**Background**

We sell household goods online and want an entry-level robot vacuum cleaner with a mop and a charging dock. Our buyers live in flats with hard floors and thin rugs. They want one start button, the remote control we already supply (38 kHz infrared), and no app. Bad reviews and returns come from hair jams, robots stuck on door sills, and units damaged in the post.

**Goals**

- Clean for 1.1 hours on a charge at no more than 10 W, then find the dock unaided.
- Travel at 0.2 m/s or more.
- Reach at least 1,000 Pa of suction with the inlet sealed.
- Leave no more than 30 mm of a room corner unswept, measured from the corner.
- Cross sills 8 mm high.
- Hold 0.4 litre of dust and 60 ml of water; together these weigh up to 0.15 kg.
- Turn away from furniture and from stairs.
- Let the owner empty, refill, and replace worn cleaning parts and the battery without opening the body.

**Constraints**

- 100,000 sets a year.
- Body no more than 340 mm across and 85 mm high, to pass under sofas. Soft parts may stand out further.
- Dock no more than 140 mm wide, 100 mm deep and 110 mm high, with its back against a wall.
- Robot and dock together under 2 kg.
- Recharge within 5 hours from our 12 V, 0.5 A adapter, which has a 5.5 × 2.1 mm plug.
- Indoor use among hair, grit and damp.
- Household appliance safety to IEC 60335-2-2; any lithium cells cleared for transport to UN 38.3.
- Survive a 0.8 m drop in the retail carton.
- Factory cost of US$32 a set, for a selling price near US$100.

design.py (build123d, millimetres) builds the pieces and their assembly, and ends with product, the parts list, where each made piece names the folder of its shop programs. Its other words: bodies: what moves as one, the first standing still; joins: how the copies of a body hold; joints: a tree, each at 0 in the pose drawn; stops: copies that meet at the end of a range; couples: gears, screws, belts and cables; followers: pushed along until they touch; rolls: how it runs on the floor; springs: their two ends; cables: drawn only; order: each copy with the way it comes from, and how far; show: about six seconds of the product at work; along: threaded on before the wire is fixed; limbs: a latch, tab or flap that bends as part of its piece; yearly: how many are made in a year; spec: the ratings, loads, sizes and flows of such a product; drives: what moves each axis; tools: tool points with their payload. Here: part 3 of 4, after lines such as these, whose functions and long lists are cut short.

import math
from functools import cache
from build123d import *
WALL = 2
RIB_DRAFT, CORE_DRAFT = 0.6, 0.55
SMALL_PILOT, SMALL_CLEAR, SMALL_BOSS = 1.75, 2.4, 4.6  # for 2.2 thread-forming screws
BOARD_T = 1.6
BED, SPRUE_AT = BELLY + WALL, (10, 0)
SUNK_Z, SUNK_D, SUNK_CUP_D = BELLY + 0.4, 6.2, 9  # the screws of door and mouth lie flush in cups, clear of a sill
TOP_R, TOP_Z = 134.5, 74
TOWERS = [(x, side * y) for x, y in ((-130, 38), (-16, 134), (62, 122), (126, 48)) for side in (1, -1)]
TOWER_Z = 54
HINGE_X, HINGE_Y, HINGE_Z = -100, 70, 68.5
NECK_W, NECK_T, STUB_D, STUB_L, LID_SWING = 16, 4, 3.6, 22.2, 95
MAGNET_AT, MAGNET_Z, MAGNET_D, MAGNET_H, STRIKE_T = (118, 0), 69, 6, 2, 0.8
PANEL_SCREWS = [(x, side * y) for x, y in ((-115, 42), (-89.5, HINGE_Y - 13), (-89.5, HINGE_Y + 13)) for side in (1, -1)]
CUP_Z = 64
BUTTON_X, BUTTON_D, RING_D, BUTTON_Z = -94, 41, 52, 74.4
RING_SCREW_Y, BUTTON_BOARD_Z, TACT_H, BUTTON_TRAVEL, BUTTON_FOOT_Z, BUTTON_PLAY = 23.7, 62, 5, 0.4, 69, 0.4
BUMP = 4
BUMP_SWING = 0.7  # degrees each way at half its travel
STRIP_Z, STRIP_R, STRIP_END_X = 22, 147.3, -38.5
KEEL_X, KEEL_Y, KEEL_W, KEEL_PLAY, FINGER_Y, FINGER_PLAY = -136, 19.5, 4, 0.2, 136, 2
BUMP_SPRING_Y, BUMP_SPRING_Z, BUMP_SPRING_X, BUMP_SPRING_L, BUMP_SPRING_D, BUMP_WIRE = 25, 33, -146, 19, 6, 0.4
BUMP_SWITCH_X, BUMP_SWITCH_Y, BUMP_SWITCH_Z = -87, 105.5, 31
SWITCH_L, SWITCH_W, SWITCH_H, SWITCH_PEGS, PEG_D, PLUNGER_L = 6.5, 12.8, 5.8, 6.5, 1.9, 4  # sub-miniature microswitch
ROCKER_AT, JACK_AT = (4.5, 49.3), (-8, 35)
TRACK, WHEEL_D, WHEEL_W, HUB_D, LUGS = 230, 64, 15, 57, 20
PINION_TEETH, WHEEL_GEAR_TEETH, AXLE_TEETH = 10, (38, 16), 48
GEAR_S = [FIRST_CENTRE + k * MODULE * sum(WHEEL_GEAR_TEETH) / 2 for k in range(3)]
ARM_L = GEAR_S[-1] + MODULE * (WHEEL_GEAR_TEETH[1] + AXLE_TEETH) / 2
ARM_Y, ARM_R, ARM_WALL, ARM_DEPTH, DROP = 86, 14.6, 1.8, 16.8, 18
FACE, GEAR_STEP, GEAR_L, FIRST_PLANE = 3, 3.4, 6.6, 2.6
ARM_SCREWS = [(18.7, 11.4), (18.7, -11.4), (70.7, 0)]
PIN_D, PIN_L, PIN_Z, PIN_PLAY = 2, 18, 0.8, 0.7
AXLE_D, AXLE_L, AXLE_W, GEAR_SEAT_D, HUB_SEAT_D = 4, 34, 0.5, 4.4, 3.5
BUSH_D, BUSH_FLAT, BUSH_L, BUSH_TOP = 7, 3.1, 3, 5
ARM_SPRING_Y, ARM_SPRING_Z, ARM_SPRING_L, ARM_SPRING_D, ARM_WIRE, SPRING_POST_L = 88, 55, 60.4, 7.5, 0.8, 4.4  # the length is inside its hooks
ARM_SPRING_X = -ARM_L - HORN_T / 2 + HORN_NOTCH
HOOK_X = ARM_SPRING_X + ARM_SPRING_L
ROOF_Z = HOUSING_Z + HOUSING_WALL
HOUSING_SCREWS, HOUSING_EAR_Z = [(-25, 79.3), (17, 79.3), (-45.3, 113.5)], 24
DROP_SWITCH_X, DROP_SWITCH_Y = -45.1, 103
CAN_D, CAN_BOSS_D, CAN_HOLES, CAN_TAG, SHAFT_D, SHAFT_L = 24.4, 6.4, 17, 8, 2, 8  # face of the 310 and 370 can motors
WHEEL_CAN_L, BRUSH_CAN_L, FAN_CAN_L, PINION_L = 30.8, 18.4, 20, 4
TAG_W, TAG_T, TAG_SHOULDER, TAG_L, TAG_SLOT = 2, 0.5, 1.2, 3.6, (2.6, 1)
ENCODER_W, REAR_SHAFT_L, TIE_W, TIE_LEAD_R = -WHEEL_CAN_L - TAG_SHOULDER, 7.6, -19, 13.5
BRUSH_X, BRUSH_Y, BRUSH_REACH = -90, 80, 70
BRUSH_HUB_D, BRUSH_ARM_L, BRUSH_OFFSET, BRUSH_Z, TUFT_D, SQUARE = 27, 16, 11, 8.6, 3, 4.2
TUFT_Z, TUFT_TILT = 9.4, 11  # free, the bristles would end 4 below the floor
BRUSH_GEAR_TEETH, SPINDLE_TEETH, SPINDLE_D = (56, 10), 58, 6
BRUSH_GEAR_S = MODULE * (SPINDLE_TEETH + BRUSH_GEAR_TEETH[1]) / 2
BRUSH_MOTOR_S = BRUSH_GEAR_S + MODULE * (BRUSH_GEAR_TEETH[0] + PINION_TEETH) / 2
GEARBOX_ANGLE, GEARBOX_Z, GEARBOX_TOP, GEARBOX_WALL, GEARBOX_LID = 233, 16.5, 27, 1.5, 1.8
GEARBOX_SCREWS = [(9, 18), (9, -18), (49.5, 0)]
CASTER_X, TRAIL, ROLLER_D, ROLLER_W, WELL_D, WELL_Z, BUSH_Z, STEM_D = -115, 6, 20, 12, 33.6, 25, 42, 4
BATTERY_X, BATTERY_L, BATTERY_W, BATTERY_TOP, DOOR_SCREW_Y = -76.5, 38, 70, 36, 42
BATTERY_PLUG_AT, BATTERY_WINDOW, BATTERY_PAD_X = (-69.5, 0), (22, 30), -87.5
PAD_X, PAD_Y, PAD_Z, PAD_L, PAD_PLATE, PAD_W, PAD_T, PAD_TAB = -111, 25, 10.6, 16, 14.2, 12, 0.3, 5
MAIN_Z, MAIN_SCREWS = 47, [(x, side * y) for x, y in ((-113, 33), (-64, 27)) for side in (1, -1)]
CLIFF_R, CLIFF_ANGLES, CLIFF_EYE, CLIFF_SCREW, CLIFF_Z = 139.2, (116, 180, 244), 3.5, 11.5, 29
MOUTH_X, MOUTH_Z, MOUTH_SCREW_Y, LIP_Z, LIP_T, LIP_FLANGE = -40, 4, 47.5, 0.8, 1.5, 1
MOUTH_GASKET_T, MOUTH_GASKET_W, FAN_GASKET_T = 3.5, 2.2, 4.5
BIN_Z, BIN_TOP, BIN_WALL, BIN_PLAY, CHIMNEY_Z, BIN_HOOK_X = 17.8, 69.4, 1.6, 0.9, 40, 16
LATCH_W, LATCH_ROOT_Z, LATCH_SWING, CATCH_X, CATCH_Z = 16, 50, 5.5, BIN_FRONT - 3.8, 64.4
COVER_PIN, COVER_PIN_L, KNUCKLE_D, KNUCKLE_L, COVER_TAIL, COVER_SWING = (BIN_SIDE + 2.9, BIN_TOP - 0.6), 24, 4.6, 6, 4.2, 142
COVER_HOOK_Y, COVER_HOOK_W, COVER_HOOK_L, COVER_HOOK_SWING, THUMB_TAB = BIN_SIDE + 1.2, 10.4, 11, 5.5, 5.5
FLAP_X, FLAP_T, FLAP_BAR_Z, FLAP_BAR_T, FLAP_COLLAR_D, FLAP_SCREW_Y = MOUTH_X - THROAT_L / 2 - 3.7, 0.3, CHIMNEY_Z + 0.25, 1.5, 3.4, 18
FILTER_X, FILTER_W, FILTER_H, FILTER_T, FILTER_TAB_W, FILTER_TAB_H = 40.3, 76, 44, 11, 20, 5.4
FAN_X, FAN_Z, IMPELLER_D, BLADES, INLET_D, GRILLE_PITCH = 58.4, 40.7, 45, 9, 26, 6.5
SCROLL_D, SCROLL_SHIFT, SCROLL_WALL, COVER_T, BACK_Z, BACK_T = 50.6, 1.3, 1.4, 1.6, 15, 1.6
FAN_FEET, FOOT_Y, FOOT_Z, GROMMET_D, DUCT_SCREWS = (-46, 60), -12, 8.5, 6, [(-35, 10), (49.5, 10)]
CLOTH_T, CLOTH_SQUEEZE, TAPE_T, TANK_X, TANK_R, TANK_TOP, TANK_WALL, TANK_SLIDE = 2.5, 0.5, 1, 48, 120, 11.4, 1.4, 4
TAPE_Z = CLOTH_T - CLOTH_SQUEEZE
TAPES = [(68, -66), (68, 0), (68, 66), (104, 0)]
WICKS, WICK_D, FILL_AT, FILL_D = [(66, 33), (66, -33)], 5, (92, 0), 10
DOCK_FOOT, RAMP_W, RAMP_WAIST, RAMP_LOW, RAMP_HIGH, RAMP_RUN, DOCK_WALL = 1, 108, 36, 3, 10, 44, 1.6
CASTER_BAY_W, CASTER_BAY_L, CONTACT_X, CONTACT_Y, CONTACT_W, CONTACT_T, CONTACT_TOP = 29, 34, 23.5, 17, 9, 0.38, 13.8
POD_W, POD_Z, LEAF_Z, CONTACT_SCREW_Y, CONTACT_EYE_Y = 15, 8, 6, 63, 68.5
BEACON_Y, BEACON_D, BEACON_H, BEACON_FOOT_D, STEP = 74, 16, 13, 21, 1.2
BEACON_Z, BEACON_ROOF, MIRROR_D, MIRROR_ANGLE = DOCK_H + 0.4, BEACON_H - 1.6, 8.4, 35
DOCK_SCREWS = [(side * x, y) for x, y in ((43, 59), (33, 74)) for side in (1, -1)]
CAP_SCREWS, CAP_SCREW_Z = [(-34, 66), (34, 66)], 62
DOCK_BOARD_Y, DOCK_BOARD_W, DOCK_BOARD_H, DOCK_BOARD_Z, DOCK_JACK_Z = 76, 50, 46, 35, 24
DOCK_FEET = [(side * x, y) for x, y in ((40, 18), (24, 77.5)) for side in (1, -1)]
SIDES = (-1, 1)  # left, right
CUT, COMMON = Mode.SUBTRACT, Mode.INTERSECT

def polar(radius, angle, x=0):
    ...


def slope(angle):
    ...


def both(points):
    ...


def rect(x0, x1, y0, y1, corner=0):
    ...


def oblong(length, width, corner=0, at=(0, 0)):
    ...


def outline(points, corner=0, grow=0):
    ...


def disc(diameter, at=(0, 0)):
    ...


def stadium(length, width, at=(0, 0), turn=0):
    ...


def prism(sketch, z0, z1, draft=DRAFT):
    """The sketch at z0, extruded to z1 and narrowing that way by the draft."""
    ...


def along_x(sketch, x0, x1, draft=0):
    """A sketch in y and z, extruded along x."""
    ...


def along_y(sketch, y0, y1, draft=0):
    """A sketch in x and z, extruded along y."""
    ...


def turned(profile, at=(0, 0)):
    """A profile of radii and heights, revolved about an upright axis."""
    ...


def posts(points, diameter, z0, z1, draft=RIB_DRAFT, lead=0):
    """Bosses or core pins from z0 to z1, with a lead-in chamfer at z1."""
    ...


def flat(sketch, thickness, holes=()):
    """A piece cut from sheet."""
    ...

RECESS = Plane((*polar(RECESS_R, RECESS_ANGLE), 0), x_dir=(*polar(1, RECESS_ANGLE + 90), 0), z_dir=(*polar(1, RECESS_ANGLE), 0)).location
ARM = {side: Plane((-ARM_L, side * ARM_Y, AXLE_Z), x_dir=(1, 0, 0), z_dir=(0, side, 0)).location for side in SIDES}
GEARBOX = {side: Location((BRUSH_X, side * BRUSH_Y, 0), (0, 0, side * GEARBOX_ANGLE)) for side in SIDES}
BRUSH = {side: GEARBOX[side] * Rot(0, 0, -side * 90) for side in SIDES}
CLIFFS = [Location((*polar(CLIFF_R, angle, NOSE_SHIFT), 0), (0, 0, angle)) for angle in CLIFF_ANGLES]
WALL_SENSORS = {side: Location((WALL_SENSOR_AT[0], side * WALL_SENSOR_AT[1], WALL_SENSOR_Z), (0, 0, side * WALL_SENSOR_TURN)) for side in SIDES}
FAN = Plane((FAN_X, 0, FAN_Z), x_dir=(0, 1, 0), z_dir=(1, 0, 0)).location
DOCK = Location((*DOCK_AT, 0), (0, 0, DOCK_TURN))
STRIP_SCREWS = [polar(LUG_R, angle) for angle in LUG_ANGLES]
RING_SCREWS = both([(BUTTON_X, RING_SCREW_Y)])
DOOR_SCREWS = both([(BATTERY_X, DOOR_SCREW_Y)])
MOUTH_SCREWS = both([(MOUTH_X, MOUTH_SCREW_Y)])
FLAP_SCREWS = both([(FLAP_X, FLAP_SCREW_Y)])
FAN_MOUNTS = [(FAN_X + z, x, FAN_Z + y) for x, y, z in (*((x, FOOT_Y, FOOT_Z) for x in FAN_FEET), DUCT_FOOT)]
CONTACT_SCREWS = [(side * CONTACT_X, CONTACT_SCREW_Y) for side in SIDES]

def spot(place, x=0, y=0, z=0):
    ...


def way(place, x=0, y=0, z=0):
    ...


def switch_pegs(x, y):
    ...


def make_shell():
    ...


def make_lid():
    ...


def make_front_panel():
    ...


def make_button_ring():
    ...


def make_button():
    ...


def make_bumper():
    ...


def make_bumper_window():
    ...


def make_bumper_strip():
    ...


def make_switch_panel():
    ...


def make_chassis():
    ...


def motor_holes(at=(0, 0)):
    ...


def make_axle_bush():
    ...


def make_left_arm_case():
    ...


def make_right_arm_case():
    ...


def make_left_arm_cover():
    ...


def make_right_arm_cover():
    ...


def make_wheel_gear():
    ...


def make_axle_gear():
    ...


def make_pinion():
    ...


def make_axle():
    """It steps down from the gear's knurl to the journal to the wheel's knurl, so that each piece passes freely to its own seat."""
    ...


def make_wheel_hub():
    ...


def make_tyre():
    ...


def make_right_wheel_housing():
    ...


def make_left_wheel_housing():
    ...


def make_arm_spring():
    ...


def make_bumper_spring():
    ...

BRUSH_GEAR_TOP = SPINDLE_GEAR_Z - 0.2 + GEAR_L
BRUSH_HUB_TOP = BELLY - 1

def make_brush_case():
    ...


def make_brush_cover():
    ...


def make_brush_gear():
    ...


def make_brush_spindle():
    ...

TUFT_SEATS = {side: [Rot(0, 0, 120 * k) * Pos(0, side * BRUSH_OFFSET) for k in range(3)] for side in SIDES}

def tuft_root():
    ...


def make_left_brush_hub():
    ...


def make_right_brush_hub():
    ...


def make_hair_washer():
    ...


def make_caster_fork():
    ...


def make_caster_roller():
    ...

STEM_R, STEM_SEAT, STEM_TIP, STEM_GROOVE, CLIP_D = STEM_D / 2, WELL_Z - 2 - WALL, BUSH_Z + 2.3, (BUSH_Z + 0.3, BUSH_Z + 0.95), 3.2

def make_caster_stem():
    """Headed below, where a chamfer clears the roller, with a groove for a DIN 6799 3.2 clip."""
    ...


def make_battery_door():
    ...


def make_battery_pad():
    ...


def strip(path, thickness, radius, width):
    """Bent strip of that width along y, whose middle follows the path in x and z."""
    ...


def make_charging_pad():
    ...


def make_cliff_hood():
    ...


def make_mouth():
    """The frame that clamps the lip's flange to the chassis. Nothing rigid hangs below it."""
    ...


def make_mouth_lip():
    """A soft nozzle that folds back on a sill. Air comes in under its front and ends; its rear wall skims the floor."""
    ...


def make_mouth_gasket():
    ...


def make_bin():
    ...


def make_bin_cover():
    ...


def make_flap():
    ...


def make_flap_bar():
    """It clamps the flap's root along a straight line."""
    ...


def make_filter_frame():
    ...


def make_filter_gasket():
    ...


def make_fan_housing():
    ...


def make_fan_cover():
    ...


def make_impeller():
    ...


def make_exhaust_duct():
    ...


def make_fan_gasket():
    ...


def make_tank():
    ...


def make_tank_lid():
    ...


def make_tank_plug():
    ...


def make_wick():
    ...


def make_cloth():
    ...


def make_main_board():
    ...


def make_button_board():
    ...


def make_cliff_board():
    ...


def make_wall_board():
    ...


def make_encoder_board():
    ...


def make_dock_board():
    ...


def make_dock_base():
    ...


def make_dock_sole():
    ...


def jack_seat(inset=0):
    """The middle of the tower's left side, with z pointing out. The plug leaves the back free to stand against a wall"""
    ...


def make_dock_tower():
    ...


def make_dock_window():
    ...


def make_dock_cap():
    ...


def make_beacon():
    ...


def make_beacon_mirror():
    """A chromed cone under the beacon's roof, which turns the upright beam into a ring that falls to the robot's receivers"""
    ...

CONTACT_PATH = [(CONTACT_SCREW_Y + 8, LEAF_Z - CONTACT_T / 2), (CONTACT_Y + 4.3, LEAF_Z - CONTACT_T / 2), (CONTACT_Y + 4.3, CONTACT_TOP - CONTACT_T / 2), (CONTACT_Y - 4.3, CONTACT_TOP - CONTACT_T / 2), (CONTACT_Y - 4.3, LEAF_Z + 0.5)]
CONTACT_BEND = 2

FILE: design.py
def make_dock_contact():
    """A leaf along x with a hump that stands through the pod."""
    with BuildPart() as contact:
        add(strip(CONTACT_PATH, CONTACT_T, CONTACT_BEND, CONTACT_W))
        add(posts([(CONTACT_SCREW_Y, 0)], SMALL_CLEAR, 0, POD_Z, 0) + posts([(CONTACT_EYE_Y, 0)], 1.5, 0, POD_Z, 0), mode=CUT)  # screw, and eye for the lead
    return contact.part




def pan_screw(diameter, length, head_d, head_h, tip):
    with BuildPart() as screw:
        add(turned([(0, -length), (tip[0] / 2, -length), (diameter / 2, tip[1] - length), (diameter / 2, 0), (head_d / 2, 0), (head_d / 2, 0.55 * head_h), (0.33 * head_d, head_h), (0, head_h)]))
        add([prism(oblong(0.55 * head_d, 0.14 * head_d).rotate(Axis.Z, turn), head_h, 0.45 * head_h, 0) for turn in (0, 90)], mode=CUT)
    return screw.part


def make_tapping_screw(diameter, length):
    return pan_screw(diameter, length, round(1.9 * diameter, 1), round(0.83 * diameter, 1), (0.2 * diameter, 0.8 * diameter))


def make_motor_screw():
    return pan_screw(2, 4, 4, 1.6, (1.5, 0.24))


def make_pin(diameter, length):
    r, c = diameter / 2, diameter / 10
    return turned([(0, 0), (r - c, 0), (r, c), (r, length - c), (r - c, length), (0, length)])


def make_magnet():
    return flat(disc(MAGNET_D), MAGNET_H)


def make_strike():
    return flat(disc(10), STRIKE_T)


def make_cable_tie():
    """Round a motor's can and the lead that lies on it."""
    with BuildPart() as tie:
        add(prism(oblong(3.5, 4.5, 0.5, (-CAN_D / 2 - 2, 0)), -2.2, 2.2, 0))  # head
        for grow, mode in ((1, Mode.ADD), (0, CUT)):
            add([prism(plan, -1.25, 1.25, 0) for plan in (disc(CAN_D + 2 * grow), stadium(8 + 2 * grow, 2.6 + 2 * grow, (0, TIE_LEAD_R - 2.7), 90))], mode=mode)
    return tie.part


def make_clip():
    return flat(disc(7), 0.6, [disc(CLIP_D), rect(0, 4, -1.35, 1.35)])


def make_can(length):
    """The motor's case, with its face at z = 0 and two shouldered tags at the back."""
    with BuildPart() as can:
        add(turned([(0, -length), (CAN_D / 2 - 0.5, -length), (CAN_D / 2, 0.5 - length), (CAN_D / 2, -0.6), (CAN_D / 2 - 0.6, 0), (CAN_BOSS_D / 2, 0), (CAN_BOSS_D / 2, 1.6), (0, 1.6)]))
        add([prism(oblong(width, TAG_T, at=at), -length, -length - reach, 0) for at in both([(0, CAN_TAG)]) for width, reach in ((TAG_W + 1.4, TAG_SHOULDER), (TAG_W, TAG_L))])
        add(posts([(0, 0)], SHAFT_D + 0.06, -length, 2, 0) + posts([(0, 0)], CAN_D - 7, -4, 2 - length, 0) + posts(motor_holes(), 2, 0, -3.2, 0), mode=CUT)
    return can.part


def make_rotor(length, front, rear):
    """The shaft's front end is knurled."""
    r, knurl = SHAFT_D / 2, SHAFT_D / 2 + 0.02
    return turned([(0, -length - rear), (r, -length - rear), (r, 2.1 - length), (8.3, 2.1 - length), (8.3, -4.1), (r, -4.1), (r, 2), (knurl, 2.1), (knurl, front), (0, front)])


def make_encoder_disc():
    return flat(disc(12), 2.5, [disc(SHAFT_D + 0.04)])


def make_microswitch():
    """It lies on its side with its plunger toward -x."""
    with BuildPart() as switch:
        add([prism(rect(0, SWITCH_L, -SWITCH_W / 2, SWITCH_W / 2, 0.3), 0, SWITCH_H, 0), *(along_x(oblong(0.5, 1.6, at=(y, SWITCH_H / 2)), SWITCH_L, SWITCH_L + 2.5) for y in (-5, 0, 5))])
        add([along_x(oblong(3.1, 2.1, at=(0, SWITCH_H / 2)), 0, 1.5 + PLUNGER_L), *posts(switch_pegs(0, 0), 2, 0, SWITCH_H, 0)], mode=CUT)
    return switch.part


def make_plunger():
    return along_x(oblong(3, 2, 0.3, (0, SWITCH_H / 2)), -PLUNGER_L, 1.5)


def make_tact_switch():
    with BuildPart() as switch:
        add(prism(oblong(6, 6, 0.3), 0, 3.5, 0))
        add(posts([(0, 0)], 3.6, 3.5, 2.2 - BUTTON_TRAVEL, 0), mode=CUT)
    return switch.part


def make_tact_stem():
    return turned([(0, 2.2), (1.75, 2.2), (1.75, TACT_H), (0, TACT_H)])


def make_rocker():
    with BuildPart() as rocker:
        add([prism(oblong(19, 12.7), 0, -11, 0), prism(oblong(21, 15, 0.5), 0, 2, 0), along_y(outline([(-8.3, 2), (8.3, 2), (8.3, 5.1), (0, 3.2), (-8.3, 3)]), -5, 5)])
        add([prism(oblong(0.8, 4.8, at=(x, 0)), -11, -17.1, 0) for x in (-3.5, 3.5)])
    return rocker.part


def make_jack():
    return turned([(0, -13), (3.25, -13), (3.25, -8), (4, -8), (4, 0), (5, 0), (5, 2), (2.85, 2), (2.85, -7), (1, -7), (1, 0.5), (0, 0.5)])


def make_jack_nut():
    with BuildPart() as nut:
        with BuildSketch():
            RegularPolygon(6.5, 6, major_radius=False)
            Circle(4, mode=CUT)
        extrude(amount=4)
    return nut.part


def make_led(diameter, height):
    with BuildPart() as led:
        add(turned([(0, 0), (diameter / 2 + 0.4, 0), (diameter / 2 + 0.4, 1), (diameter / 2, 1), (diameter / 2, height), (0, height)]))
        fillet(led.edges().group_by(Axis.Z)[-1], diameter / 2 - 0.15)
    return led.part


def make_battery():
    with BuildPart() as pack:
        add(along_y(stadium(37, 18.8, (0, 9.4)), -32, 34))
        add(along_y(oblong(26, 12, 2, (0, 9.4)), -34.5, -32))  # protection board
    return pack.part


def make_tuft():
    """Straight nylon filaments that the hub aims into the floor."""
    neck, tip, r = BRUSH_ARM_L + 1.5, math.sqrt(BRUSH_REACH**2 - BRUSH_OFFSET**2) - 0.8, 0.45
    heading = Vector(1, 0, -slope(TUFT_TILT))
    with BuildPart() as tuft:
        add(tuft_root())
        for k, (y, z) in enumerate(sorted([(0, 0), *(polar(0.98, 11 + 45 * n) for n in range(8))]), -4):
            start = Vector(0, y, TUFT_Z + z) + heading * neck
            with BuildLine() as filament:
                TangentArc(start, (tip, k, r), tangent=heading + Vector(0, (k - y) / (tip - neck), 0))
            with BuildSketch(Plane(start, z_dir=filament.line % 0)):
                Circle(r)
            sweep(path=filament.line)
    return tuft.part


def make_grommet():
    r = GROMMET_D / 2
    return turned([(2.1, -2), (4.5, -2), (4.5, 0), (r, 0), (r, 1.6), (4.5, 1.6), (4.5, 3.6), (2.1, 3.6)])


def make_grommet_sleeve():
    return turned([(1.55, -2), (2.1, -2), (2.1, 3.6), (4, 3.6), (4, 4), (1.55, 4)])


def make_pleats():
    count, half, low, high = 14, FILTER_W / 2 - 2.15, 1.4, FILTER_T - 1.5
    crest = [(-half + half * k / count, high if k % 2 else low + 1.2) for k in range(2 * count + 1)]
    return along_y(outline(crest + [(x, z - 1.2) for x, z in crest[::-1]]), 2.15 - FILTER_H / 2, FILTER_H / 2 - 2.15)


def make_mesh():
    return flat(oblong(FILTER_W - 7, FILTER_H - 3), 0.3)


def make_mop_tape():
    return flat(oblong(20, 40, 3), TAPE_T)


def make_foot():
    return turned([(0, -DOCK_FOOT), (3.35, -DOCK_FOOT), (4, 0), (0, 0)])


# Places of the copies

FLIP = Rot(180, 0, 0)
ALONG_X, ALONG_Y = Rot(0, 90, 0), Rot(-90, 0, 0)
ARMS, GEARBOXES = list(ARM.values()), list(GEARBOX.values())
BRUSH_MOTORS = [place * Pos(BRUSH_MOTOR_S, 0, GEARBOX_TOP + GEARBOX_LID) * FLIP for place in GEARBOXES]

FAN_MOTOR = FAN * Pos(0, 0, BACK_Z + BACK_T) * FLIP
MOTOR_FACES = [*((place, ARM_WALL) for place in ARMS), *((place, GEARBOX_LID) for place in BRUSH_MOTORS), (FAN_MOTOR, BACK_T)]
ENCODERS = [ARM[-1] * Pos(0, 0, ENCODER_W) * Rot(0, 180, 0), ARM[1] * Pos(0, 0, ENCODER_W) * FLIP]
TIES = [ARM[-1] * Pos(0, 0, TIE_W), ARM[1] * Pos(0, 0, TIE_W) * FLIP]
WHEELS = [place * Pos(ARM_L, 0, TRACK / 2 - ARM_Y) for place in ARMS]
SWITCHES = [Pos(x, side * y, z) for x, y, z in ((DROP_SWITCH_X, DROP_SWITCH_Y, ROOF_Z), (BUMP_SWITCH_X, BUMP_SWITCH_Y, BUMP_SWITCH_Z)) for side in SIDES]
FILTER = Pos(FILTER_X, 0, BIN_Z + BIN_WALL + FILTER_T * slope(RIB_DRAFT)) * Rot(0, RIB_DRAFT, 0) * Plane((0, 0, FILTER_H / 2), x_dir=(0, 1, 0), z_dir=(1, 0, 0)).location  # it leans with the bin's rear wall
ROLLER = Pos(CASTER_X + TRAIL, 0, ROLLER_D / 2) * ALONG_Y
DOCK_BOARD = DOCK * Pos(0, DOCK_BOARD_Y + BOARD_T, DOCK_BOARD_Z + DOCK_BOARD_H / 2) * Rot(90, 0, 0)
DOCK_JACK = DOCK * jack_seat(-0.05)
JACKS = [(RECESS * Pos(*JACK_AT), WALL), (DOCK_JACK, DOCK_WALL + 0.2)]

# Keyed sockets on the main board: x, y and the turn of their row of pins. The battery's hangs underneath, over a window in its room.
SOCKETS = {
    "battery": (*BATTERY_PLUG_AT, 90), "fan": (-62.5, 5.5, 90), "switch": (-63.5, -7, 90), "jack": (-62.5, -17.5, 90),
    "left wheel": (-69, -41, 0), "right wheel": (-69, 41, 0), "left brush": (-81.5, -41, 0), "right brush": (-81.5, 41, 0),
    "left bump": (-89.5, -41, 0), "right bump": (-89.5, 41, 0), "left cliff": (-103.5, -34, 0), "right cliff": (-103.5, 34, 0),
    "front cliff": (-123.5, -14.5, 90), "pads": (-123.5, 13.5, 270), "button": (-114, 7, 90), "left wall": (-114, -22, 90), "right wall": (-114, 22, 90),
}
PLUG_H, BATTERY_PLUG_H = 6, 9.8

# Where the leads are soldered to the small boards
CLIFF_PADS, BUTTON_PADS, ENCODER_PADS, WALL_PADS = (-6.4, 0.5), (-9, 0), (0, 17), (10, 0)

# Keyed sockets near the top of the dock's board, where a finger reaches them before the cap goes on
DOCK_INLET, DOCK_OUTLET = (-15, 17), (15, 17)

if __name__ == "__main__":
    screw, long_screw = make_tapping_screw(2.9, 9.5), make_tapping_screw(2.9, 13)
    small_screw, gearbox_screw, motor_screw = make_tapping_screw(2.2, 6.5), make_tapping_screw(2.2, 9.5), make_motor_screw()
    wheel_gear, axle_gear, pinion, axle, wheel_hub, tyre = make_wheel_gear(), make_axle_gear(), make_pinion(), make_axle(), make_wheel_hub(), make_tyre()
    brush_case, brush_cover, brush_gear, spindle, tuft = make_brush_case(), make_brush_cover(), make_brush_gear(), make_brush_spindle(), make_tuft()
    assembly = Compound(children=[
        Pos() * make_chassis(),  # Chassis-1
        Pos() * make_shell(),  # Shell-1
        Pos() * make_lid(),  # Lid-1
        Pos(*MAGNET_AT, MAGNET_Z) * make_magnet(),  # Lid magnet-1
        Pos(*MAGNET_AT, TOP_Z - WALL - STRIKE_T) * make_strike(),  # Lid strike-1
        Pos() * make_front_panel(),  # Front panel-1
        Pos(BUTTON_X, 0) * make_button_ring(),  # Button ring-1
        Pos(BUTTON_X, 0) * make_button(),  # Button-1
        Pos(BUTTON_X, 0, BUTTON_BOARD_Z - BOARD_T) * make_button_board(),  # Button board-1
        Pos(BUTTON_X, 0, BUTTON_BOARD_Z) * make_tact_switch(),  # Tact switch-1
        Pos(BUTTON_X, 0, BUTTON_BOARD_Z) * make_tact_stem(),  # Tact stem-1
        *[Pos(*at, TOWER_Z - 1.6) * FLIP * screw for at in TOWERS],  # Shell screw
        *[Pos(*at, CUP_Z - WALL) * FLIP * small_screw for at in PANEL_SCREWS],  # Panel screw
        *[Pos(*at, BUTTON_BOARD_Z - BOARD_T) * FLIP * small_screw for at in RING_SCREWS],  # Ring screw
        Pos() * make_bumper(),  # Bumper-1
        Pos() * make_bumper_window(),  # Bumper window-1
        Pos() * make_bumper_strip(),  # Bumper strip-1
        *[Pos(*at, STRIP_Z + WALL) * FLIP * small_screw for at in STRIP_SCREWS],  # Strip screw
        *[Pos(BUMP_SPRING_X, side * BUMP_SPRING_Y, BUMP_SPRING_Z) * ALONG_X * make_bumper_spring() for side in SIDES],  # Bumper spring
        *[place * make_microswitch() for place in SWITCHES],  # Microswitch
        *[place * make_plunger() for place in SWITCHES],  # Switch plunger
        RECESS * make_switch_panel(),  # Switch panel-1
        RECESS * Pos(*ROCKER_AT) * make_rocker(),  # Rocker switch-1
        *[place * make_jack() for place, _ in JACKS],  # Jack
        *[place * Pos(0, 0, -wall - 4) * make_jack_nut() for place, wall in JACKS],  # Jack nut
        ARM[-1] * make_left_arm_case(),  # Left arm case-1
        ARM[1] * make_right_arm_case(),  # Right arm case-1
        ARM[-1] * make_left_arm_cover(),  # Left arm cover-1
        ARM[1] * make_right_arm_cover(),  # Right arm cover-1
        *[ARM[side] * Pos(x, -side * y, ARM_DEPTH + ARM_WALL) * small_screw for side in SIDES for x, y in ARM_SCREWS],  # Arm screw
        *[place * make_can(WHEEL_CAN_L) for place in ARMS],  # Wheel motor
        *[place * make_rotor(WHEEL_CAN_L, SHAFT_L, REAR_SHAFT_L) for place in ARMS],  # Wheel rotor
        *[place * make_encoder_board() for place in ENCODERS],  # Encoder board
        *[place * Pos(0, 0, -WHEEL_CAN_L - REAR_SHAFT_L) * make_encoder_disc() for place in ARMS],  # Encoder disc
        *[place * make_cable_tie() for place in TIES],  # Cable tie
        *[place * Pos(0, 0, wall + lift) * pinion for (place, wall), lift in zip(MOTOR_FACES, (0.4, 0.4, 1.4, 1.4))],  # Pinion
        *[place * Pos(*at, wall) * motor_screw for place, wall in MOTOR_FACES for at in motor_holes()],  # Motor screw
        *[place * Pos(s, 0, PIN_Z) * make_pin(PIN_D, PIN_L) for place in ARMS for s in GEAR_S],  # Gear pin
        *[place * Pos(s, 0, FIRST_PLANE + k * GEAR_STEP) * wheel_gear for place in ARMS for k, s in enumerate(GEAR_S)],  # Wheel gear
        *[place * Pos(ARM_L, 0, FIRST_PLANE + 3 * GEAR_STEP) * axle_gear for place in ARMS],  # Axle gear
        *[place * Pos(ARM_L, 0, z) * make_axle_bush() for place in ARMS for z in (BUSH_TOP - BUSH_L, ARM_DEPTH)],  # Axle bush
        *[place * Pos(ARM_L, 0, AXLE_W) * axle for place in ARMS],  # Axle
        *[place * wheel_hub for place in WHEELS],  # Wheel hub
        *[place * tyre for place in WHEELS],  # Tyre
        Pos() * make_left_wheel_housing(),  # Left wheel housing-1
        Pos() * make_right_wheel_housing(),  # Right wheel housing-1
        *[Pos(x, side * y, HOUSING_EAR_Z) * screw for side in SIDES for x, y in HOUSING_SCREWS],  # Housing screw
        *[Pos(ARM_SPRING_X, side * ARM_SPRING_Y, ARM_SPRING_Z) * ALONG_X * make_arm_spring() for side in SIDES],  # Arm spring
        *[place * brush_case for place in GEARBOXES],  # Brush case
        *[place * brush_cover for place in GEARBOXES],  # Brush cover
        *[place * Pos(*at, GEARBOX_TOP + GEARBOX_LID) * gearbox_screw for place in GEARBOXES for at in GEARBOX_SCREWS],  # Gearbox screw
        *[place * make_can(BRUSH_CAN_L) for place in BRUSH_MOTORS],  # Brush motor
        *[place * make_rotor(BRUSH_CAN_L, SHAFT_L, 0) for place in BRUSH_MOTORS],  # Brush rotor
        *[place * Pos(BRUSH_GEAR_S, 0, GEARBOX_Z - 0.3) * make_pin(PIN_D, 12) for place in GEARBOXES],  # Brush pin
        *[place * Pos(BRUSH_GEAR_S, 0, BRUSH_GEAR_TOP) * FLIP * brush_gear for place in GEARBOXES],  # Brush gear
        *[place * spindle for place in GEARBOXES],  # Brush spindle
        BRUSH[-1] * make_left_brush_hub(),  # Left brush hub-1
        BRUSH[1] * make_right_brush_hub(),  # Right brush hub-1
        *[BRUSH[side] * seat * tuft for side in SIDES for seat in TUFT_SEATS[side]],  # Tuft
        *[place * Pos(0, 0, BRUSH_HUB_TOP) * make_hair_washer() for place in GEARBOXES],  # Hair washer
        *[place * Pos(0, 0, BRUSH_Z - 1) * FLIP * small_screw for place in GEARBOXES],  # Brush screw
        Pos(CASTER_X, 0) * make_caster_fork(),  # Caster fork-1
        Pos(CASTER_X, 0) * make_caster_stem(),  # Caster stem-1
        Pos(CASTER_X, 0, STEM_GROOVE[0] + 0.02) * make_clip(),  # Caster clip-1
        ROLLER * make_caster_roller(),  # Caster roller-1
        ROLLER * Pos(0, 0, -8) * make_pin(2.5, 16),  # Roller pin-1
        Pos(BATTERY_X, 0, BED) * make_battery(),  # Battery-1
        Pos(BATTERY_PAD_X, 0, BATTERY_TOP - 3) * make_battery_pad(),  # Battery pad-1
        Pos(BATTERY_X, 0) * make_battery_door(),  # Battery door-1
        *[Pos(*at, SUNK_Z) * FLIP * screw for at in DOOR_SCREWS],  # Door screw
        *[Pos(PAD_X, side * PAD_Y, PAD_Z) * make_charging_pad() for side in SIDES],  # Charging pad
        Pos(0, 0, MAIN_Z) * make_main_board(),  # Main board-1
        *[Pos(*at, MAIN_Z + BOARD_T) * small_screw for at in MAIN_SCREWS],  # Board screw
        *[place * make_cliff_hood() for place in CLIFFS],  # Cliff hood
        *[place * Pos(0, 0, CLIFF_Z) * make_cliff_board() for place in CLIFFS],  # Cliff board
        *[place * Pos(0, -CLIFF_EYE, CLIFF_Z) * FLIP * make_led(3, 5.2) for place in CLIFFS],  # Cliff emitter
        *[place * Pos(0, CLIFF_EYE, CLIFF_Z) * FLIP * make_led(3, 5.2) for place in CLIFFS],  # Cliff receiver
        *[place * Pos(0, CLIFF_SCREW, CLIFF_Z + BOARD_T) * gearbox_screw for place in CLIFFS],  # Cliff screw
        *[place * make_wall_board() for place in WALL_SENSORS.values()],  # Wall board
        *[place * Pos(0, 0, BOARD_T) * small_screw for place in WALL_SENSORS.values()],  # Wall screw
        Pos(MOUTH_X, 0) * make_mouth(),  # Mouth-1
        Pos(MOUTH_X, 0) * make_mouth_lip(),  # Mouth lip-1
        Pos(MOUTH_X, 0, BED) * make_mouth_gasket(),  # Mouth gasket-1
        *[Pos(*at, SUNK_Z) * FLIP * screw for at in MOUTH_SCREWS],  # Mouth screw
        Pos() * make_bin(),  # Bin-1
        Pos() * make_bin_cover(),  # Bin cover-1
        Pos(BIN_HOOK_X - COVER_PIN_L / 2, *COVER_PIN) * ALONG_X * make_pin(PIN_D, COVER_PIN_L),  # Cover pin-1
        Pos(0, 0, CHIMNEY_Z) * make_flap(),  # Flap-1
        Pos(0, 0, FLAP_BAR_Z) * make_flap_bar(),  # Flap bar-1
        *[Pos(*at, FLAP_BAR_Z + FLAP_BAR_T) * small_screw for at in FLAP_SCREWS],  # Flap screw
        FILTER * make_filter_frame(),  # Filter frame-1
        FILTER * make_pleats(),  # Filter pleats-1
        FILTER * Pos(0, 0, -0.3) * make_mesh(),  # Filter mesh-1
        FILTER * Pos(0, 0, FILTER_T) * make_filter_gasket(),  # Filter gasket-1
        FAN * make_fan_housing(),  # Fan housing-1
        FAN * make_fan_cover(),  # Fan cover-1
        FAN * make_impeller(),  # Impeller-1
        FAN * make_exhaust_duct(),  # Exhaust duct-1
        FAN * Pos(0, 0, -FAN_GASKET_T) * make_fan_gasket(),  # Fan gasket-1
        FAN_MOTOR * make_can(FAN_CAN_L),  # Fan motor-1
        FAN_MOTOR * make_rotor(FAN_CAN_L, 10.2, 0),  # Fan rotor-1
        *[FAN * Pos(*at, BACK_Z + BACK_T + WALL) * small_screw for at in DUCT_SCREWS],  # Duct screw
        *[Pos(*at) * make_grommet() for at in FAN_MOUNTS],  # Fan grommet
        *[Pos(*at) * make_grommet_sleeve() for at in FAN_MOUNTS],  # Grommet sleeve
        *[Pos(x, y, z + 4) * long_screw for x, y, z in FAN_MOUNTS],  # Fan screw
        Pos() * make_tank(),  # Tank-1
        Pos() * make_tank_lid(),  # Tank lid-1
        Pos(*FILL_AT) * make_tank_plug(),  # Tank plug-1
        *[Pos(*at, TAPE_Z) * make_wick() for at in WICKS],  # Wick
        *[Pos(*at, TAPE_Z) * make_mop_tape() for at in TAPES],  # Mop tape
        Pos() * make_cloth(),  # Mop cloth-1
        DOCK * make_dock_base(),  # Dock base-1
        DOCK * make_dock_sole(),  # Dock sole-1
        DOCK * make_dock_tower(),  # Dock tower-1
        DOCK * make_dock_window(),  # Dock window-1
        DOCK * make_dock_cap(),  # Dock cap-1
        *[DOCK * Pos(*at, CAP_SCREW_Z - DOCK_WALL) * FLIP * small_screw for at in CAP_SCREWS],  # Cap screw
        DOCK * Pos(0, BEACON_Y, BEACON_Z) * make_beacon(),  # Beacon-1
        DOCK * Pos(0, BEACON_Y, BEACON_Z + BEACON_ROOF) * make_beacon_mirror(),  # Beacon mirror-1
        DOCK_BOARD * make_dock_board(),  # Dock board-1
        *[DOCK * Pos(side * CONTACT_X, 0) * Rot(0, 0, 90) * make_dock_contact() for side in SIDES],  # Dock contact
        *[DOCK * Pos(*at, LEAF_Z - CONTACT_T) * FLIP * small_screw for at in CONTACT_SCREWS],  # Contact screw
        *[DOCK * Pos(*at, DOCK_FOOT + 2.2) * FLIP * small_screw for at in DOCK_SCREWS],  # Dock screw
        *[DOCK * Pos(*at, DOCK_FOOT) * make_foot() for at in DOCK_FEET],  # Dock foot
    ])


# The product

X, Y, UP, DOWN, FORWARD = [1, 0, 0], [0, 1, 0], [0, 0, 1], [0, 0, -1], [-1, 0, 0]
WHITE, BLACK, DARK, NATURAL = "#f6f6f6 plastic", "#161616 plastic", "#070709 plastic", "#e9e6da plastic"
HANDS = list(zip(SIDES, ("left", "right"), (1, 2)))
WHEEL_STAGES = [WHEEL_GEAR_TEETH[0] / PINION_TEETH, *[WHEEL_GEAR_TEETH[0] / WHEEL_GEAR_TEETH[1]] * 2, AXLE_TEETH / WHEEL_GEAR_TEETH[1]]
BRUSH_STAGES = [BRUSH_GEAR_TEETH[0] / PINION_TEETH, SPINDLE_TEETH / BRUSH_GEAR_TEETH[1]]


def copies(name, last, first=1):
    return [f"{name}-{k}" for k in range(first, last + 1)]


def share(name, count, n):
    """The copies that belong to side n, which has count of them."""
    return copies(name, count * n, count * (n - 1) + 1)


def made(material, finish, *names, **more):
    return {name: {"folder": name.lower().replace(" ", "_"), "material": material, "finish": finish, **more} for name in names}


def bought(what, *names, **more):
    return {name: {"bought": what, **more} for name in names}


def motor(what, case, rotor, grams):
    tapped = [{"male": False, "d": 2, "pitch": 0.4, "from": [*at, 0], "to": [*at, -3.2]} for at in motor_holes()]
    return bought(what, case, material="steel", finish="zinc steel", grams=grams[0], threads=tapped) | bought(what, rotor, material="steel", finish="steel", grams=grams[1])


def hinge(name, on, at, axis, **more):
    return {"name": name, "type": "hinge", "on": on, "moves": name, "at": list(at), "axis": axis, **more}


def slide(name, at, axis, travel, **more):
    return {"name": name, "type": "slide", "on": "frame", "moves": name, "at": list(at), "axis": axis, "range": [0, travel], **more}


def put(names, side=None, travel=40, **more):
    return {"put": [names] if isinstance(names, str) else names, **({"from": side, "travel": travel} if side else {}), **more}


def group(name, *steps):
    return {"group": name, "steps": list(steps)}


def lead(diameter, colours, start, *bends, end, first="frame", rest="frame", tied=0):
    """One wire for each colour, bundled between its ends. An end is the middle of its terminals, their pitch and the wire's heading.

    The start and the tied bends after it move with the first body.
    """
    points, count = [Vector(*point) for point in (start[0], *bends, end[0])], len(colours)
    headings = [((b - a).normalized() + (c - b).normalized()).normalized() for a, b, c in zip(points, points[1:], points[2:])]
    radius, wires = (diameter / 2 + 0.02) / math.sin(math.pi / count) if count > 1 else 0, []
    for k, colour in enumerate(colours):
        row, angle, across = k - (count - 1) / 2, 2 * math.pi * k / count, -Vector(*start[1])
        through = [(first, points[0] + Vector(*start[1]) * row, start[2])]
        for bend, (point, heading) in enumerate(zip(points[1:], headings)):
            across = (across - heading * across.dot(heading)).normalized()
            through.append((first if bend < tied else rest, point + (across * math.cos(angle) + heading.cross(across) * math.sin(angle)) * radius, heading))
        through.append((rest, points[-1] + Vector(*end[1]) * row, end[2]))
        wires.append({"d": diameter, "finish": f"{colour} plastic", "through": [[body, [round(v, 2) for v in at], [round(v, 3) for v in heading]] for body, at, heading in through]})
    return wires


def plug(name, shift=0, pitch=2):
    x, y, turn = SOCKETS[name]
    return (x + polar(shift, turn)[0], y + polar(shift, turn)[1], MAIN_Z + BOARD_T + PLUG_H), (*polar(pitch, turn), 0), DOWN


def tags(place, at, pitch, heading):
    return spot(place, *at), way(place, *pitch), way(place, *heading)


pieces = {
    **made("ABS", WHITE, "Shell", "Lid", "Front panel", "Button ring", "Bumper"),
    **made("ABS", BLACK, "Chassis", "Bumper strip", "Switch panel", "Battery door", "Cliff hood", "Exhaust duct"),
    **made("ABS", BLACK, "Left arm case", "Right arm case", "Left arm cover", "Right arm cover", "Left wheel housing", "Right wheel housing"),
    **made("ABS", BLACK, "Dock base", "Dock sole", "Dock tower"),
    **made("ABS", "#3a3a3a plastic", "Dock cap"),
    **made("ABS", "#9aa0a8 plastic", "Fan housing", "Fan cover", "Impeller", "Filter frame", "Tank", "Tank lid"),
    **made("ABS", "#e0761c plastic", "Mouth"),
    **made("ABS", "chrome", "Beacon mirror"),
    **made("ABS", "clear", "Bin", "Bin cover", "Flap bar"),
    **made("PC", DARK, "Button", "Dock window"),  # smoked, so that the status lights show and infrared passes
    **made("PC", DARK, "Bumper window", "Beacon"),  # infrared-clear black
    **made("acetal (POM)", NATURAL, "Wheel gear", "Axle gear", "Axle bush", "Brush gear", "Brush spindle"),
    **made("acetal (POM)", BLACK, "Wheel hub", "Caster fork"),
    **made("PA6", NATURAL, "Caster roller"),
    **made("PA6", BLACK, "Brush case", "Brush cover"),
    **made("PP", BLACK, "Left brush hub", "Right brush hub"),
    **made("TPU", "#2b2b2b rubber", "Tyre"),
    **made("TPE", "grey rubber", "Mouth lip"),
    **made("silicone", "white rubber", "Flap", "Tank plug"),
    **made("foam", "black foam", "Mouth gasket", "Filter gasket", "Fan gasket", "Battery pad"),
    **made("felt", "white felt", "Hair washer", "Wick"),
    **made("fabric", "#8fa6b8 fabric", "Mop cloth"),
    **made("brass C360", "brass", "Pinion"),
    **made("cold-heading steel C10C", "nickel", "Axle", "Caster stem"),
    **made("spring steel", "steel", "Arm spring", "Bumper spring"),
    **made("brass C260", "nickel", "Charging pad", set=True),
    **made("phosphor bronze", "nickel", "Dock contact", flexible=True),
    **made("FR4", "green", "Main board", "Button board", "Cliff board", "Wall board", "Encoder board", "Dock board"),
    **motor("RF-370 brushed DC motor 7.4 V 1 W, 4800 rpm, stall 6 mN m, knurled double shaft", "Wheel motor", "Wheel rotor", (34, 14)),
    **motor("RF-310 brushed DC motor 7.4 V 0.5 W, 4900 rpm, stall 3 mN m, knurled shaft", "Brush motor", "Brush rotor", (16, 7)),
    **motor("2420 brushless motor with built-in constant-power driver 7.4 V 4.5 W, 19000 rpm, knurled shaft", "Fan motor", "Fan rotor", (19, 9)),
    **bought("lithium-ion battery pack 2S 18650, 7.4 V 1500 mAh, with protection board and NTC thermistor", "Battery", material="lithium-ion cells", finish="blue plastic", grams=85),
    **bought("sub-miniature microswitch with hinge lever, 30 V 0.1 A, 0.3 N", "Microswitch", material="PBT-GF30", finish=BLACK, grams=0.7),
    **bought("sub-miniature microswitch with hinge lever, 30 V 0.1 A, 0.3 N", "Switch plunger", material="acetal (POM)", finish="red plastic", grams=0.05),
    **bought("tact switch 6 x 6 x 5, 12 V 50 mA, 2.5 N", "Tact switch", "Tact stem", material="PA6", finish=BLACK, grams=0.15),
    **bought("SWITCH rocker", "Rocker switch", finish="#242424 plastic"),
    **bought("JACK 5.5x2.1", "Jack", finish=BLACK),
    **bought("ISO4035 M8x1", "Jack nut"),
    **bought("infrared LED 3 mm, 940 nm, 1.2 V 0.02 W", "Cliff emitter", material="epoxy", finish="clear", grams=0.1),
    **bought("phototransistor 3 mm, SFH309", "Cliff receiver", material="epoxy", finish=DARK, grams=0.1),
    **bought("six-pole bonded ferrite encoder ring 12 x 2 x 2.5", "Encoder disc", material="bonded ferrite", finish="dark grey plastic", grams=1),
    **bought("nylon bristle bundle, 0.2 mm filament", "Tuft", material="PA6", finish="#b4b4b4 plastic", grams=0.5),
    **bought("pleated HEPA-type filter paper", "Filter pleats", material="paper", finish="white paper", grams=2),
    **bought("nylon filter mesh, 100 micron", "Filter mesh", material="fabric", finish="grey fabric", grams=0.3),
    **bought("hook-and-loop pad 20 x 40, self-adhesive hook and sew-on loop", "Mop tape", material="fabric", finish="white fabric", grams=0.5),
    **bought("rubber mounting grommet 9 x 4.2 for a 6 hole", "Fan grommet", material="rubber", finish="black rubber", grams=0.3),
    **bought("flanged grommet sleeve 4.2 x 3.1 x 6", "Grommet sleeve", material="steel", finish="zinc steel", grams=0.4),
    **bought("nylon cable tie 2.5 x 100", "Cable tie", material="PA6", finish=NATURAL, grams=0.25),
    **bought("MAGNET 6x2", "Lid magnet"),
    **bought("steel strike disc 10 x 0.8, zinc plated, self-adhesive", "Lid strike", material="steel", finish="zinc steel", grams=0.5),
    **bought("ISO2338 2x18", "Gear pin"),
    **bought("ISO2338 2x12", "Brush pin"),
    **bought("steel hinge pin 2.5 x 16 with a knurled end", "Roller pin", material="steel", finish="steel", grams=0.6),
    **bought("stainless hinge pin 2 x 24 with a knurled end", "Cover pin", material="stainless steel 304", finish="steel", grams=0.6),
    **bought("DIN6799 3.2", "Caster clip"),
    **bought("FOOT 8x1", "Dock foot"),
    **bought("ISO7045 M2x4", "Motor screw"),  # with a patch of threadlocker
    **bought("TAPPING 2.9x9.5", "Shell screw", "Housing screw", "Door screw", "Mouth screw"),
    **bought("TAPPING 2.9x13", "Fan screw"),
    **bought("TAPPING 2.2x6.5", "Flap screw", material="stainless steel 304", finish="steel"),
    **bought("TAPPING 2.2x9.5", "Gearbox screw", "Cliff screw"),
    **bought("TAPPING 2.2x6.5", "Panel screw", "Ring screw", "Strip screw", "Arm screw", "Brush screw", "Board screw", "Wall screw", "Duct screw", "Contact screw", "Dock screw", "Cap screw"),
}

bodies = {
    "frame": ["Chassis-1"],
    "lid": ["Lid-1", "Lid strike-1"],
    "button": ["Button-1", "Tact stem-1"],
    "bumper": ["Bumper-1", "Bumper window-1", "Bumper strip-1", *copies("Strip screw", 4), *copies("Bumper spring", 2)],
    "bin cover": ["Bin cover-1"],
    "bin": ["Bin-1", "Cover pin-1", "Flap-1", "Flap bar-1", *copies("Flap screw", 2), "Filter frame-1", "Filter pleats-1", "Filter mesh-1", "Filter gasket-1"],
    "fan": ["Impeller-1", "Fan rotor-1"],
    "caster": ["Caster fork-1", "Caster stem-1", "Caster clip-1", "Roller pin-1"],
    "roller": ["Caster roller-1"],
    "dock": [*(f"Dock {name}-1" for name in ("sole", "base", "tower", "window", "cap", "board")), "Beacon-1", "Beacon mirror-1", "Jack-2", "Jack nut-2", *copies("Dock contact", 2), *copies("Contact screw", 2), *copies("Cap screw", 2), *copies("Dock screw", 4), *copies("Dock foot", 4)],
}
joints = [
    hinge("lid", "frame", (HINGE_X, 0, HINGE_Z), [0, -1, 0], range=[0, LID_SWING], holds_by="hand"),  # the magnet keeps it shut, and its weight open past centre
    slide("button", (BUTTON_X, 0, BUTTON_Z), DOWN, BUTTON_TRAVEL, holds_by=["Tact stem-1", "Tact switch-1"]),
    {"name": "bumper", "type": "turn-slide", "on": "frame", "moves": "bumper", "at": [KEEL_X - BUMP / 2, 0, STRIP_Z], "axis": X, "about": UP, "range": {"slide": [0, BUMP], "turn": [-BUMP_SWING, BUMP_SWING]}, "after": {"bumper.slide": BUMP / 2}},
    slide("bin", (0, 0, BIN_Z), UP, 70, comes_out=True, holds_by="hand", after={"lid": LID_SWING, "bin latch": LATCH_SWING}),  # latched down in use, and lifted out by its grip
    hinge("bin cover", "bin", (BIN_HOOK_X, *COVER_PIN), FORWARD, range=[0, COVER_SWING], holds_by="hand", after={"lid": LID_SWING, "bin latch": LATCH_SWING, "bin": 70, "cover hook": COVER_HOOK_SWING}),
    hinge("fan", "frame", (FAN_X, 0, FAN_Z), FORWARD),
    hinge("caster", "frame", (CASTER_X, 0, WELL_Z), UP),  # its stem and thrust face run in silicone grease
    hinge("roller", "caster", spot(ROLLER), Y),
    slide("dock", spot(DOCK), X, 350, loose=True),  # the dock is no part of the robot: it stands on the floor and stays behind when the robot drives off
]
joins = [
    ["Bumper window-1", "Bumper-1", "glue"], ["Tact switch-1", "Button board-1", "solder"], ["Button-1", "Tact stem-1", "rests"],
    ["Lid magnet-1", "Shell-1", "glue"], ["Lid strike-1", "Lid-1", "glue"],
    ["Rocker switch-1", "Switch panel-1", "press"],  # the rocker's own sprung wings snap behind the panel
    ["Caster stem-1", "Caster fork-1", "press"], ["Roller pin-1", "Caster fork-1", "press"], ["Caster clip-1", "Caster stem-1", "snap"],
    ["Battery pad-1", "Chassis-1", "glue"], ["Mouth gasket-1", "Chassis-1", "glue"], ["Cover pin-1", "Bin-1", "press"],
    *[[spring, "Bumper-1", "press"] for spring in copies("Bumper spring", 2)],
    *[[name, "Filter frame-1", "glue"] for name in ("Filter pleats-1", "Filter mesh-1", "Filter gasket-1")],
    ["Impeller-1", "Fan rotor-1", "press"], ["Fan gasket-1", "Fan cover-1", "glue"],
    ["Fan cover-1", "Fan housing-1", "weld"], ["Tank lid-1", "Tank-1", "weld"],  # ultrasonic welds
    ["Tank lid-1", "Chassis-1", "snap"],  # the tank hangs on four hooks, and comes off when its latch is pulled
    ["Tank plug-1", "Tank lid-1", "press"], ["Dock window-1", "Dock tower-1", "glue"], ["Beacon-1", "Dock cap-1", "glue"], ["Beacon mirror-1", "Beacon-1", "glue"],
    *[[tape, "Tank-1", "glue"] for tape in copies("Mop tape", 4)],
    *[[tape, "Mop cloth-1", "sew"] for tape in copies("Mop tape", 4)],  # each tape is a hook half and a loop half, which part when the cloth is washed
    *[[foot, "Dock sole-1", "glue"] for foot in copies("Dock foot", 4)],
    *[[f"Cliff {eye}-{n}", f"Cliff board-{n}", "solder"] for eye in ("emitter", "receiver") for n in (1, 2, 3)],
]
stops = [
    {"joint": "button", "at": BUTTON_TRAVEL, "between": ["Button-1", "Shell-1"]},
    {"joint": "bin cover", "at": 0, "between": ["Bin cover-1", "Bin-1"]},
    {"joint": "bin cover", "at": COVER_SWING, "between": ["Bin cover-1", "Bin-1"]},
    {"joint": "bumper.slide", "at": 0, "between": ["Bumper strip-1", "Chassis-1"]},
    {"joint": "bumper.slide", "at": BUMP, "between": ["Bumper-1", "Shell-1"]},  # one of the same two end faces also ends its swing
    {"joint": "lid", "at": 0, "between": ["Lid-1", "Shell-1"]},
    {"joint": "lid", "at": LID_SWING, "between": ["Lid-1", "Front panel-1"]},  # the robot tips at 6 N on the open lid's edge, half of what this stop bears
]
drives = [{"joint": "fan", "by": ["Fan motor-1", "Fan rotor-1"], "rated": 0.0016, "peak": 0.003, "speed": 19000 * 6}]
couples, followers, springs, modules, fitting = [], [], [], [], []

for side, hand, n in HANDS:
    arm, wheel, brush, out, inward = f"{hand} arm", f"{hand} wheel", f"{hand} brush", [0, side, 0], [0, -side, 0]
    case, cover, housing, hub = (f"{hand.title()} {name}-1" for name in ("arm case", "arm cover", "wheel housing", "brush hub"))
    gears, pins, bushes, tufts = share("Wheel gear", 3, n), share("Gear pin", 3, n), share("Axle bush", 2, n), share("Tuft", 3, n)
    train = [f"{wheel} rotor", *(f"{hand} gear {k}" for k in (1, 2, 3)), wheel]
    meshing = [f"Pinion-{n}", *gears, f"Axle gear-{n}"]
    bodies |= {
        arm: [case, cover, f"Wheel motor-{n}", f"Encoder board-{n}", f"Cable tie-{n}", *pins, *bushes, *share("Arm screw", 3, n), *share("Motor screw", 2, n)],
        train[0]: [f"Wheel rotor-{n}", f"Pinion-{n}", f"Encoder disc-{n}"],
        **{name: [gear] for name, gear in zip(train[1:], gears)},
        wheel: [f"Wheel hub-{n}", f"Tyre-{n}", f"Axle-{n}", f"Axle gear-{n}"],
        brush: [hub, *tufts, f"Brush spindle-{n}", f"Hair washer-{n}", f"Brush screw-{n}"],
        f"{brush} gear": [f"Brush gear-{n}"],
        f"{brush} rotor": [f"Brush rotor-{n}", f"Pinion-{n + 2}"],
        f"{hand} drop plunger": [f"Switch plunger-{n}"],
        f"{hand} bump plunger": [f"Switch plunger-{n + 2}"],
    }
    joints += [
        hinge(arm, "frame", spot(ARM[side]), Y, range=[0, DROP], lifted=True),
        *(hinge(name, arm, spot(ARM[side], s), [0, -1, 0]) for name, s in zip(train, (0, *GEAR_S, ARM_L))),
        *(hinge(name, "frame", spot(GEARBOX[side], s, 0, GEARBOX_Z), [0, 0, side]) for name, s in ((brush, 0), (f"{brush} gear", BRUSH_GEAR_S), (f"{brush} rotor", BRUSH_MOTOR_S))),
        slide(f"{hand} drop plunger", spot(SWITCHES[n - 1], 0, 0, SWITCH_H / 2), X, PLUNGER_L),
        slide(f"{hand} bump plunger", spot(SWITCHES[n + 1], 0, 0, SWITCH_H / 2), X, PLUNGER_L),
    ]
    couples += [{"follows": train[k], "drive": train[k + 1], "ratio": -WHEEL_STAGES[k], "between": meshing[k : k + 2]} for k in (3, 2, 1, 0)]
    couples += [
        {"follows": f"{brush} gear", "drive": brush, "ratio": -BRUSH_STAGES[1], "between": [f"Brush gear-{n}", f"Brush spindle-{n}"]},
        {"follows": f"{brush} rotor", "drive": f"{brush} gear", "ratio": -BRUSH_STAGES[0], "between": [f"Pinion-{n + 2}", f"Brush gear-{n}"]},
    ]
    followers += [
        {"joint": f"{hand} drop plunger", "between": [f"Switch plunger-{n}", cover], "toward": -1},
        {"joint": f"{hand} bump plunger", "between": [f"Switch plunger-{n + 2}", "Bumper-1"], "toward": -1},
    ]
    stops += [{"joint": arm, "at": 0, "between": [cover, housing]}, {"joint": arm, "at": DROP, "between": [case, housing]}]
    drives += [
        {"joint": wheel, "by": [f"Wheel motor-{n}", f"Wheel rotor-{n}"], "rated": 0.06, "peak": 0.25, "speed": 75 * 6},
        {"joint": brush, "by": [f"Brush motor-{n}", f"Brush rotor-{n}"], "rated": 0.02, "peak": 0.07, "speed": 150 * 6},
    ]
    springs += [
        {"copy": f"Arm spring-{n}", "from": [arm, [ARM_SPRING_X, side * ARM_SPRING_Y, ARM_SPRING_Z]], "to": ["frame", [HOOK_X, side * ARM_SPRING_Y, ARM_SPRING_Z]]},
        {"copy": f"Bumper spring-{n}", "from": ["bumper", [BUMP_SPRING_X, side * BUMP_SPRING_Y, BUMP_SPRING_Z]], "to": ["frame", [BUMP_SPRING_X + BUMP_SPRING_L, side * BUMP_SPRING_Y, BUMP_SPRING_Z]]},
    ]
    joins += [
        [f"Pinion-{n}", f"Wheel rotor-{n}", "press"], [f"Encoder disc-{n}", f"Wheel rotor-{n}", "glue"], [f"Encoder board-{n}", f"Wheel motor-{n}", "solder"],
        [f"Cable tie-{n}", f"Wheel motor-{n}", "tie"], [f"Axle gear-{n}", f"Axle-{n}", "press"], [f"Wheel hub-{n}", f"Axle-{n}", "press"], [f"Tyre-{n}", f"Wheel hub-{n}", "overmould"],
        [f"Pinion-{n + 2}", f"Brush rotor-{n}", "press"], *[[hub, name, "overmould"] for name in tufts],
        [f"Microswitch-{n}", housing, "glue"], [f"Microswitch-{n + 2}", "Chassis-1", "glue"], [f"Wick-{n}", "Tank-1", "press"],
        [f"Charging pad-{n}", "Chassis-1", "stake"],  # its two tabs are folded over
    ]
    modules += [
        group(f"{hand} axle", put(f"Axle-{n}"), put(f"Axle gear-{n}", out)),
        group(wheel, put(f"Wheel hub-{n}"), put(f"Tyre-{n}", out)),
        group(f"{arm} cover", put(cover), put(bushes[1], inward)),
        group(
            arm, put(case), put(bushes[0], out), put([f"Wheel motor-{n}", f"Wheel rotor-{n}"], inward), put(share("Motor screw", 2, n), out), put(f"Pinion-{n}", out),
            put(f"Encoder board-{n}", inward), put(f"Encoder disc-{n}", inward), put(f"Cable tie-{n}", in_place="tied"), put(pins, out), *(put(gear, out) for gear in gears),
            put(f"@{hand} axle", out), put(f"@{arm} cover", out), put(share("Arm screw", 3, n), out), put(f"@{wheel}", out),
        ),
        group(f"{brush} top", put(f"Brush cover-{n}"), put([f"Brush motor-{n}", f"Brush rotor-{n}"], UP), put(share("Motor screw", 2, n + 2), DOWN), put(f"Pinion-{n + 2}", DOWN)),
        group(f"{brush} gearbox", put(f"Brush case-{n}"), put(f"Brush pin-{n}", UP), put(f"Brush spindle-{n}", UP), put(f"Brush gear-{n}", UP), put(f"@{brush} top", UP)),
        group(brush, put(tufts), put(hub, UP)),
    ]
    fitting += [
        put(f"@{arm}", UP, 80), put(housing, UP, 70), put(share("Housing screw", 3, n), UP, 60), put([f"Microswitch-{n}", f"Switch plunger-{n}"], UP), put(f"Arm spring-{n}", UP),
        put(f"@{brush} gearbox", UP, 70), put(share("Gearbox screw", 3, n), UP, 60), put([f"Microswitch-{n + 2}", f"Switch plunger-{n + 2}"], UP),
    ]

OUTWARD = way(RECESS, z=1)
order = [
    *modules,
    group("caster", put("Caster fork-1"), put("Caster stem-1", DOWN), put("Caster roller-1", DOWN), put("Roller pin-1", Y)),
    *(group(f"cliff sensor {n}", put(f"Cliff board-{n}"), put([f"Cliff emitter-{n}", f"Cliff receiver-{n}"], DOWN), put(f"Cliff hood-{n}", DOWN)) for n in (1, 2, 3)),
    group("mouth", put("Mouth-1"), put("Mouth lip-1", UP)),
    group(
        "fan", put("Fan housing-1"), put(["Fan motor-1", "Fan rotor-1"], X), put(share("Motor screw", 2, 5), FORWARD), put("Impeller-1", FORWARD), put("Fan cover-1", FORWARD),
        put("Exhaust duct-1", X), put(copies("Duct screw", 2), X, 90), put(copies("Fan grommet", 2), UP), put("Fan grommet-3", X), put(copies("Grommet sleeve", 3), UP), put("Fan gasket-1", FORWARD),
    ),
    group("switch panel", put("Switch panel-1"), put(["Rocker switch-1", "Jack-1"], OUTWARD), put("Jack nut-1", way(RECESS, z=-1))),
    group("button board", put("Button board-1"), put(["Tact switch-1", "Tact stem-1"], UP)),
    group("lid", put("Lid-1"), put("Lid strike-1", DOWN)),
    group(
        "top", put("Shell-1"), put("Button-1", UP), put("Button ring-1", UP), put("@button board", DOWN, 60), put(copies("Ring screw", 2), DOWN, 60),
        put("Lid magnet-1", UP), put("@lid", UP), put("Front panel-1", UP), put(copies("Panel screw", len(PANEL_SCREWS)), DOWN, 60),
    ),
    group("bumper", put("Bumper-1"), put("Bumper window-1", X), put(copies("Bumper spring", 2), X)),
    group("beacon", put("Beacon-1"), put("Beacon mirror-1", DOWN)),
    group("filter", put("Filter frame-1"), put("Filter pleats-1", X), put("Filter mesh-1", FORWARD), put("Filter gasket-1", X)),
    group("bin", put("Bin-1"), put("Flap-1", UP), put("Flap bar-1", UP), put(copies("Flap screw", 2), UP), put("@filter", UP, 60), put("Bin cover-1", UP), put("Cover pin-1", X)),
    group("tank", put("Tank-1"), put(copies("Wick", 2), DOWN), put("Tank lid-1", UP), put("Tank plug-1", UP), put(copies("Mop tape", 4), DOWN), put("Mop cloth-1", DOWN)),
    group(
        "dock", put("Dock tower-1"), put("Dock window-1", path=[way(DOCK, y=1.8), way(DOCK, z=70)]), put("Jack-2", way(DOCK_JACK, z=1)), put("Jack nut-2", path=[way(DOCK_JACK, z=-11.6), way(DOCK, z=80)]),
        put("Dock board-1", UP, 60), put("Dock cap-1", UP), put(copies("Cap screw", 2), DOWN, 70), put("@beacon", UP),  # both leads are plugged in before the cap goes on
        put("Dock base-1", DOWN), put(copies("Dock contact", 2), DOWN), put(copies("Contact screw", 2), DOWN),  # their wires hang through the tower's floor, and are soldered from below
        put("Dock sole-1", DOWN), put(copies("Dock screw", 4), DOWN), put(copies("Dock foot", 4), DOWN),
    ),
    put("Chassis-1"), put(copies("Charging pad", 2), DOWN), put("@caster", DOWN), put("Caster clip-1", FORWARD), put("@mouth", DOWN), put(copies("Mouth screw", 2), DOWN), put("Mouth gasket-1", UP, 70),
    *fitting,
    *(put(f"@cliff sensor {n}", UP, 60) for n in (1, 2, 3)), put(copies("Cliff screw", 3), UP, 60), put(copies("Wall board", 2), UP), put(copies("Wall screw", 2), UP),
    put("@fan", UP, 70), put(copies("Fan screw", 3), UP, 60), put("Main board-1", UP), put(copies("Board screw", 4), UP), put("@switch panel", UP, 60),
    put("@bin", UP, 70),  # it goes in last, through the open lid
    put("@top", UP, 60), put(copies("Shell screw", 8), DOWN, 60),
    put("@bumper", FORWARD, 140), put("Bumper strip-1", DOWN), put(copies("Strip screw", 4), DOWN),
    put("Battery pad-1", DOWN), put("Battery-1", DOWN), put("Battery door-1", DOWN), put(copies("Door screw", 2), DOWN),
    put(copies("Hair washer", 2), DOWN), put("@left brush", DOWN), put("@right brush", DOWN), put(copies("Brush screw", 2), DOWN),
    put("@tank", path=[[-TANK_SLIDE, 0, 0], [0, 0, -30]]), put("@dock", UP, 100),
]
